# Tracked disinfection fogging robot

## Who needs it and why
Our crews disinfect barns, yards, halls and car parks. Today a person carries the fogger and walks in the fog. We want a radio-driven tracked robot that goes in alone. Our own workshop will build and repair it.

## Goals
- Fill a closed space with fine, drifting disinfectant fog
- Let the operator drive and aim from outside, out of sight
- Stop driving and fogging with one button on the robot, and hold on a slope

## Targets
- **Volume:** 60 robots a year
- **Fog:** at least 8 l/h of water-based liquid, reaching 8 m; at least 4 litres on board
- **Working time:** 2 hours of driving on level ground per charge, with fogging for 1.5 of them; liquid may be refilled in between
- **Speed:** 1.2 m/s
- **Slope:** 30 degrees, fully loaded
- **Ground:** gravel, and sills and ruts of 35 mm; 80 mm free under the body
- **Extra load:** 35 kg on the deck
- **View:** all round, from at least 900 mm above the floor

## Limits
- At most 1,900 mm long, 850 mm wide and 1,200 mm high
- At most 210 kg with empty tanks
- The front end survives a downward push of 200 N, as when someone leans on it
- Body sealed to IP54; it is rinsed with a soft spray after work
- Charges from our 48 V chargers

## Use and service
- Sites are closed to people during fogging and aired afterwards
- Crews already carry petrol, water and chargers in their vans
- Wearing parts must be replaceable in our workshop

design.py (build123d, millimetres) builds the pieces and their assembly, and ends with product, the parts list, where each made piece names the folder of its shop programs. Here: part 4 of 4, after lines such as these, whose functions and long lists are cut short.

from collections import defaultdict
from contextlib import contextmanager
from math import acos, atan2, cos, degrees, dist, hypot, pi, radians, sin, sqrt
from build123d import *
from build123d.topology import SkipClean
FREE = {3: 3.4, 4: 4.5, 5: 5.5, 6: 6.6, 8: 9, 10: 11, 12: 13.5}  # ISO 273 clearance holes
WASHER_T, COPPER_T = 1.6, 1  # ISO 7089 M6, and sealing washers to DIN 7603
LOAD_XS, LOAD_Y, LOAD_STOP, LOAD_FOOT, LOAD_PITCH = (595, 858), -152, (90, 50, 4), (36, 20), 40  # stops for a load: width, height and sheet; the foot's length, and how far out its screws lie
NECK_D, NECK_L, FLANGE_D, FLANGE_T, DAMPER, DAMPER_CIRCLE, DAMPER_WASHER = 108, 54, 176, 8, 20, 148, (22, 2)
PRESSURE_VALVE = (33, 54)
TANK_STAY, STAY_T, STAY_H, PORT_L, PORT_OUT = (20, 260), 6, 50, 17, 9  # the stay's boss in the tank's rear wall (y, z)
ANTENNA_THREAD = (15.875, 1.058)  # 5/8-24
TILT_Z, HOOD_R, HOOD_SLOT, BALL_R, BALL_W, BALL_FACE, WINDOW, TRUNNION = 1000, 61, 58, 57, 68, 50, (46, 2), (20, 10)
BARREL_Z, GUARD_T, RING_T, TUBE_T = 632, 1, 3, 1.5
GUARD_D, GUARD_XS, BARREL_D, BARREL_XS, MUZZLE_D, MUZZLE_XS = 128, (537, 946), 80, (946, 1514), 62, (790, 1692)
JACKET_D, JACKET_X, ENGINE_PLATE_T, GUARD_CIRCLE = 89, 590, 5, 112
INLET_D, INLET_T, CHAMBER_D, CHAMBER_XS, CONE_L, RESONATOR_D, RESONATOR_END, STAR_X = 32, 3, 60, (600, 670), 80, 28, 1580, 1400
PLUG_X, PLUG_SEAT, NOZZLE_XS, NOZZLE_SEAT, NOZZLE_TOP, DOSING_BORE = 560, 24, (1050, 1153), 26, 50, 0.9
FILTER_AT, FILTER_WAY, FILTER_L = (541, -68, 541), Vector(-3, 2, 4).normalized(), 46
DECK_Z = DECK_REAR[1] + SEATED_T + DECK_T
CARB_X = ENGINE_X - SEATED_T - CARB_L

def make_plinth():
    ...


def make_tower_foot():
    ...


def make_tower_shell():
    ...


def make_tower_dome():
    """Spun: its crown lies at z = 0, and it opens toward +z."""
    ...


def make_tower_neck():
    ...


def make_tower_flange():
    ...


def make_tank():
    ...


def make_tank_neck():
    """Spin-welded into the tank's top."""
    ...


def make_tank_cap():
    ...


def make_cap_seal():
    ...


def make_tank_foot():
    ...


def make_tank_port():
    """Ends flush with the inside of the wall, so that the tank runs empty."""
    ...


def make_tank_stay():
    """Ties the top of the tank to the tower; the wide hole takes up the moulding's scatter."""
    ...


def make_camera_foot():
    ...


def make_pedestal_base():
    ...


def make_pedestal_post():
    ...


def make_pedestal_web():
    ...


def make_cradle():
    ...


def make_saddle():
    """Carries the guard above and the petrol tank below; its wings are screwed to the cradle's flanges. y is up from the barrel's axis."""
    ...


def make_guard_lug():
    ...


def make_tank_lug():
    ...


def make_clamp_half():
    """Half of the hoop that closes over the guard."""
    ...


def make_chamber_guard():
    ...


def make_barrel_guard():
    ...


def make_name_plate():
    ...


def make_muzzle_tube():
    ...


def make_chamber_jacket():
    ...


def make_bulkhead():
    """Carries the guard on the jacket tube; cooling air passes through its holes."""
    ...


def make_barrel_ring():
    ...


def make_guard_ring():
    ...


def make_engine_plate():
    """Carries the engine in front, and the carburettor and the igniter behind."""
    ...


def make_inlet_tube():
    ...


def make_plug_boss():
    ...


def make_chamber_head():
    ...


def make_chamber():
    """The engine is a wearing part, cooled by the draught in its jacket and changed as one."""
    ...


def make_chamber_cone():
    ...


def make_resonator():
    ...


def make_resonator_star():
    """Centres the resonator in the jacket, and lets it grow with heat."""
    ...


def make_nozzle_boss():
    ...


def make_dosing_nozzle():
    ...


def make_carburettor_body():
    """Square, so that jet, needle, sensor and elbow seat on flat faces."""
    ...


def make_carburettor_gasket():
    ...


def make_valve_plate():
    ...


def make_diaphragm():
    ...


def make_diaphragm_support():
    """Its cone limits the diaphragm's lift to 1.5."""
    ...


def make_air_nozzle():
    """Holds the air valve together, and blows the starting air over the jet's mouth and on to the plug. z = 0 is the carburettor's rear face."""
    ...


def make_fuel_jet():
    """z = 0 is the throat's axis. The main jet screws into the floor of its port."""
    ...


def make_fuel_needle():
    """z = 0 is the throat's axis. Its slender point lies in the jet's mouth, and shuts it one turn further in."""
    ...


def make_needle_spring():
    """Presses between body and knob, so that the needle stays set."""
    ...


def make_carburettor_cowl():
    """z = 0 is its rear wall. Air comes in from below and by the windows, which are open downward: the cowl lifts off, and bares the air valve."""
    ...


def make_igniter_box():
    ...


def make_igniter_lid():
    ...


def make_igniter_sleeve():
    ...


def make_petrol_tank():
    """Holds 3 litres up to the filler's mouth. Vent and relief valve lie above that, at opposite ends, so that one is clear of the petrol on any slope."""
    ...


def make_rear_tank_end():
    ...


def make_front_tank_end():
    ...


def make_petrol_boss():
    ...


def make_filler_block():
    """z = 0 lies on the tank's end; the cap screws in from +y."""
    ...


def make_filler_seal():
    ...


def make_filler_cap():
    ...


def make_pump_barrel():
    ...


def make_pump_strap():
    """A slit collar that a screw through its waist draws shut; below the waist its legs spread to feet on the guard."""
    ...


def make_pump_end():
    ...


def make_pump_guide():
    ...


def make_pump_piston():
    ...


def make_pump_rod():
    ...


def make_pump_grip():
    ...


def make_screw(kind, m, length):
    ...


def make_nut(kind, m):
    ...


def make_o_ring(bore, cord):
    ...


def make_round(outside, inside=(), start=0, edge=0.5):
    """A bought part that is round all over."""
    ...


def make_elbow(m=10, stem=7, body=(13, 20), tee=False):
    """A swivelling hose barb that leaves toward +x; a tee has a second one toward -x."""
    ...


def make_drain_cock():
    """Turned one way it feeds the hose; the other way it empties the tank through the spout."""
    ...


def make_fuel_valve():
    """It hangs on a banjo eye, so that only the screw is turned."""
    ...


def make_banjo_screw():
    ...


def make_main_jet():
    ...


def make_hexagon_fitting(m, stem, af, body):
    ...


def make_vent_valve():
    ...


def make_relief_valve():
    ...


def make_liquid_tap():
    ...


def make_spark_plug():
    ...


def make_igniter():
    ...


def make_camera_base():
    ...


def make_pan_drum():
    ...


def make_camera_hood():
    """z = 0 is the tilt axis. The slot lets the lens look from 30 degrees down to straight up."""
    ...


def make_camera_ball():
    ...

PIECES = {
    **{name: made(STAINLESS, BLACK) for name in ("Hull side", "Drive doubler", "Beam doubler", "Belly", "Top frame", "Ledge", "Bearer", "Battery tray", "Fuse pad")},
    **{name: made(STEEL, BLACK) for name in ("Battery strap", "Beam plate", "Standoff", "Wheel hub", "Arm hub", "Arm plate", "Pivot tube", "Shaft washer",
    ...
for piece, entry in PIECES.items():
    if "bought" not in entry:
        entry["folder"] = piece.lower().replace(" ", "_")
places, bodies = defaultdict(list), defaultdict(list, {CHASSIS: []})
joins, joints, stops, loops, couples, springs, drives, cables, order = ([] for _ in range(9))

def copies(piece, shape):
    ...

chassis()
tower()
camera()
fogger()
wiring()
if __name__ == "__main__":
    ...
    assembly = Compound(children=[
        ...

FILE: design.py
        *copies("Antenna nut", make_nut("UNEF", ANTENNA_THREAD[0])),  # Antenna nut
        *copies("Black button screw M5x20", make_screw("ISO7380", 5, 20)),  # Black button screw M5x20
        *copies("Plinth", make_plinth()),  # Plinth
        *copies("Black cap screw M8x20", make_screw("ISO4762", 8, 20)),  # Black cap screw M8x20
        *copies("Tower foot", make_tower_foot()),  # Tower foot
        *copies("Tower shell", make_tower_shell()),  # Tower shell
        *copies("Tower dome", make_tower_dome()),  # Tower dome
        *copies("Tower neck", make_tower_neck()),  # Tower neck
        *copies("Tower flange", make_tower_flange()),  # Tower flange
        *copies("Tank stay", make_tank_stay()),  # Tank stay
        *copies("Tank", make_tank()),  # Tank
        *copies("Tank foot", make_tank_foot()),  # Tank foot
        *copies("Tank port", make_tank_port()),  # Tank port
        *copies("Tank neck", make_tank_neck()),  # Tank neck
        *copies("Pressure valve", make_elbow(10, PORT_L - 1, PRESSURE_VALVE)),  # Pressure valve
        *copies("Cap seal", make_cap_seal()),  # Cap seal
        *copies("Tank cap", make_tank_cap()),  # Tank cap
        *copies("Drain cock", make_drain_cock()),  # Drain cock
        *copies("Damper washer", make_round([DAMPER_WASHER], [(FREE[6], 1)], edge=0)),  # Damper washer
        *copies("Damper", make_round([(6, 10), (DAMPER, DAMPER)], [(0, DAMPER + 1), (6, 9)], -10)),  # Damper
        *copies("Camera base", make_camera_base()),  # Camera base
        *copies("Camera socket", make_round([(12, 12), (17, 6), (14, 18), (12, 10)], start=-12)),  # Camera socket
        *copies("Pan drum", make_pan_drum()),  # Pan drum
        *copies("Camera hood", make_camera_hood()),  # Camera hood
        *copies("Camera ball", make_camera_ball()),  # Camera ball
        *copies("Window", make_round([WINDOW], edge=0.3)),  # Window
        *copies("Cap screw M3x8", make_screw("ISO4762", 3, 8)),  # Cap screw M3x8
        *copies("Camera foot", make_camera_foot()),  # Camera foot
        *copies("Camera plug", make_round([(16, 14), (15, 26), ((14, 9), 16)], [(12, 10), (0, 46)])),  # Camera plug
        *copies("Pedestal base", make_pedestal_base()),  # Pedestal base
        *copies("Pedestal web", make_pedestal_web()),  # Pedestal web
        *copies("Pedestal post", make_pedestal_post()),  # Pedestal post
        *copies("Cradle", make_cradle()),  # Cradle
        *copies("Washer M6", make_round([(12, WASHER_T)], [(6.4, 1)], edge=0)),  # Washer M6
        *copies("Bolt M6x12", make_screw("ISO4017", 6, 12)),  # Bolt M6x12
        *copies("Muzzle tube", make_muzzle_tube()),  # Muzzle tube
        *copies("Bulkhead", make_bulkhead()),  # Bulkhead
        *copies("Chamber jacket", make_chamber_jacket()),  # Chamber jacket
        *copies("Barrel ring", make_barrel_ring()),  # Barrel ring
        *copies("Barrel guard", make_barrel_guard()),  # Barrel guard
        *copies("Chamber guard", make_chamber_guard()),  # Chamber guard
        *copies("Guard ring", make_guard_ring()),  # Guard ring
        *copies("Pump strap", make_pump_strap()),  # Pump strap
        *copies("Guard lug", make_guard_lug()),  # Guard lug
        *copies("Saddle", make_saddle()),  # Saddle
        *copies("Petrol tank", make_petrol_tank()),  # Petrol tank
        *copies("Rear tank end", make_rear_tank_end()),  # Rear tank end

        *copies("Front tank end", make_front_tank_end()),  # Front tank end
        *copies("Petrol boss", make_petrol_boss()),  # Petrol boss
        *copies("Tank lug", make_tank_lug()),  # Tank lug
        *copies("Filler block", make_filler_block()),  # Filler block
        *copies("Black cap screw M6x30", make_screw("ISO4762", 6, 30)),  # Black cap screw M6x30
        *copies("Black lock nut M6", make_nut("ISO7040", 6)),  # Black lock nut M6
        *copies("Pump barrel", make_pump_barrel()),  # Pump barrel
        *copies("Pump end", make_pump_end()),  # Pump end
        *copies("Cap screw M5x16", make_screw("ISO4762", 5, 16)),  # Cap screw M5x16
        *copies("Lock nut M5", make_nut("ISO7040", 5)),  # Lock nut M5
        *copies("Engine plate", make_engine_plate()),  # Engine plate
        *copies("Inlet tube", make_inlet_tube()),  # Inlet tube
        *copies("Chamber head", make_chamber_head()),  # Chamber head
        *copies("Chamber", make_chamber()),  # Chamber
        *copies("Chamber cone", make_chamber_cone()),  # Chamber cone
        *copies("Resonator", make_resonator()),  # Resonator
        *copies("Resonator star", make_resonator_star()),  # Resonator star
        *copies("Plug boss", make_plug_boss()),  # Plug boss
        *copies("Nozzle boss", make_nozzle_boss()),  # Nozzle boss
        *copies("Copper washer 8", make_round([(12, COPPER_T)], [(8.2, 1)], edge=0)),  # Copper washer 8
        *copies("Dosing nozzle", make_dosing_nozzle()),  # Dosing nozzle
        *copies("Liquid tap", make_liquid_tap()),  # Liquid tap
        *copies("Blanking cap", make_hexagon_fitting(8, 8, 16, [(13, 12)])),  # Blanking cap
        *copies("Spark plug", make_spark_plug()),  # Spark plug
        *copies("Plug cap", make_round([(16, 40)], [(11.6, 12), (5, 8), (0, 20)], edge=1.5)),  # Plug cap
        *copies("Grommet", make_round([(21, 2), (16, ENGINE_PLATE_T), (17.5, 2)], [(12, ENGINE_PLATE_T + 4)], -2)),  # Grommet
        *copies("Igniter", make_igniter()),  # Igniter
        *copies("Igniter lid", make_igniter_lid()),  # Igniter lid
        *copies("Igniter sleeve", make_igniter_sleeve()),  # Igniter sleeve
        *copies("Igniter box", make_igniter_box()),  # Igniter box
        *copies("Cap screw M4x80", make_screw("ISO4762", 4, 80)),  # Cap screw M4x80
        *copies("Carburettor gasket", make_carburettor_gasket()),  # Carburettor gasket
        *copies("Carburettor body", make_carburettor_body()),  # Carburettor body
        *copies("Cap screw M6x60", make_screw("ISO4762", 6, 60)),  # Cap screw M6x60
        *copies("Air nozzle", make_air_nozzle()),  # Air nozzle
        *copies("Valve plate", make_valve_plate()),  # Valve plate
        *copies("Diaphragm", make_diaphragm()),  # Diaphragm
        *copies("Diaphragm support", make_diaphragm_support()),  # Diaphragm support
        *copies("Elbow", make_elbow(8)),  # Elbow
        *copies("Bolt M6x16", make_screw("ISO4017", 6, 16)),  # Bolt M6x16
        *copies("Copper washer 10", make_round([(14, COPPER_T)], [(10.2, 1)], edge=0)),  # Copper washer 10
        *copies("Fuel jet", make_fuel_jet()),  # Fuel jet
        *copies("Main jet", make_main_jet()),  # Main jet
        *copies("Needle spring", make_needle_spring()),  # Needle spring
        *copies("Fuel needle", make_fuel_needle()),  # Fuel needle
        *copies("Fuel valve", make_fuel_valve()),  # Fuel valve
        *copies("Banjo screw", make_banjo_screw()),  # Banjo screw
        *copies("Pulse sensor", make_hexagon_fitting(10, 7, 17, [(15, 16), (9, 6)])),  # Pulse sensor
        *copies("Check elbow", make_elbow()),  # Check elbow
        *copies("Carburettor cowl", make_carburettor_cowl()),  # Carburettor cowl
        *copies("Button screw M4x20", make_screw("ISO7380", 4, 20)),  # Button screw M4x20
        *copies("Inward check elbow", make_elbow()),  # Inward check elbow
        *copies("Relief valve", make_relief_valve()),  # Relief valve
        *copies("Vent valve", make_vent_valve()),  # Vent valve
        *copies("Filler cap", make_filler_cap()),  # Filler cap
        *copies("Filler seal", make_filler_seal()),  # Filler seal
        *copies("Pump inlet valve", make_round([(8, 8), (12, 9)], [(4, 17)], -8)),  # Pump inlet valve
        *copies("Pump outlet valve", make_elbow(6, 6, tee=True)),  # Pump outlet valve
        *copies("Pump rod", make_pump_rod()),  # Pump rod
        *copies("Pump piston", make_pump_piston()),  # Pump piston
        *copies("Cap screw M5x25", make_screw("ISO4762", 5, 25)),  # Cap screw M5x25
        *copies("Piston ring", make_o_ring(34, 3)),  # Piston ring
        *copies("Pump guide", make_pump_guide()),  # Pump guide
        *copies("Pump grip", make_pump_grip()),  # Pump grip
        *copies("Button screw M4x8", make_screw("ISO7380", 4, 8)),  # Button screw M4x8
        *copies("Name plate", make_name_plate()),  # Name plate
        *copies("Tapping screw M2.9x6.5", make_screw("TAPPING", 2.9, 6.5)),  # Tapping screw M2.9x6.5
        *copies("Black cap screw M6x16", make_screw("ISO4762", 6, 16)),  # Black cap screw M6x16
        *copies("Clamp half", make_clamp_half()),  # Clamp half
        *copies("Bolt M6x35", make_screw("ISO4017", 6, 35)),  # Bolt M6x35
        *copies("Petrol filter", make_round([(6, 10), ((6, 20), 3), (20, FILTER_L - 26), ((20, 6), 3), (6, 10)], [(3, 1)], -FILTER_L / 2)),  # Petrol filter
    ])

    product = {
        "name": "Tracked disinfection fogging robot",
        "yearly": 60,
        "pieces": PIECES,
        "bodies": dict(bodies),
        "joins": joins,
        "joints": joints,
        "stops": stops,
        "loops": loops,
        "couples": couples,
        "springs": springs,
        "drives": drives,
        "rolls": {"along": [1, 0, 0], "wheels": [[c["follows"], c["between"][0]] for c in couples if "road wheel 1" in c["follows"]], "driven_by": "right road wheel 1"},
        "tools": [{"on": "Deck-1", "at": [sum(LOAD_XS) / 2, LOAD_Y, DECK_Z], "payload_kg": 35}],
        "carries": [{"on": ["Deck-1"], "newtons": 350}],
        # Rails: 48 V, 100 A and 150 A for 10 s from the battery, by main fuse (125 A), main switch and contactor (150 A; 25 mm2) to the two drivers (60 A peak each, 10 mm2);
        #   48 V, 5 A from the main switch, by the small fuse, to converter and gauge; 12 V, 10 A from the converter to the control board, which makes 5 V and 3.3 V.
        # Only the red and black battery leads are single cores; every other lead is drawn as one sheath round all its cores
        # Track motors and their Hall sensors: one 10 mm hybrid cable from each driver; the drivers take their commands by CAN from the board.
        # Brakes, contactor coil, liquid valve, fuel and vent valve, igniter: one MOSFET output each on the board, behind a fuse of its own (brakes 4 A, the others 2 A), by two-core leads.
        # Stop button: its contact feeds 12 V to all these outputs, so it drops the contactor, sets the brakes, shuts petrol and liquid, and opens the petrol tank's vent.
        # Pulse sensor: 5 V and its signal by a three-core lead. Half a second without pulses, or a start that takes over 20 s, shuts petrol and liquid and opens the vent.
        # Radio: 12 V (2 A fuse) and serial data from the board, coaxial lead to the antenna. Camera: 12 V (2 A fuse), CAN and video by the eight-core lead;
        #   its motors, home sensors and slip ring are inside it. Charging socket: to the battery's protection board.
        "cables": cables,
        "order": order,
        "show": [{"move": {"starting pump": 200}, "seconds": 0.6}, {"move": {"starting pump": 0}, "seconds": 0.6},
                 {"move": {"right sprocket": 330, "left sprocket": 330, "camera pan": 45, "camera tilt": 45}, "seconds": 1.8},
                 {"move": {"right sprocket": 720, "left sprocket": 720, "camera pan": -20, "camera tilt": -20}, "seconds": 2.2},
                 {"move": {"camera pan": 0, "camera tilt": 0}, "seconds": 0.8}],
        # Watts: both motors at their rating; hours: at the 700 W of driving on level ground.
        "spec": {"size": [1690, 770, 1061], "grams": 165000, "volts": 48, "watts": 2000, "ip": 54, "run_hours": 2,
                 "loads": [{"in": "Tank-1", "bar": 0.2}, {"in": "Petrol tank-1", "bar": 0.3}, {"on": "Muzzle tube-1", "newtons": 200, "way": [0, 0, -1], "at": [MUZZLE_XS[1] - 20, 0, BARREL_Z + MUZZLE_D / 2]}],
                 "flows": [{"of": "air", "bar": 0.3, "in": [CARB_X + 14, 0, BARREL_Z - 10], "out": [RESONATOR_END - 3, 0, BARREL_Z], "bore": 3},
                           {"of": "air", "bar": 0.3, "in": [CARB_X, 0, BARREL_Z], "out": [PLUG_X, 0, BARREL_Z], "bore": 1.5},
                           {"of": "water", "bar": 0.2, "in": [NOZZLE_XS[0], 0, BARREL_Z + NOZZLE_TOP - 15], "out": [NOZZLE_XS[0], 0, BARREL_Z + NOZZLE_SEAT - 16], "bore": 0.7}]},
    }
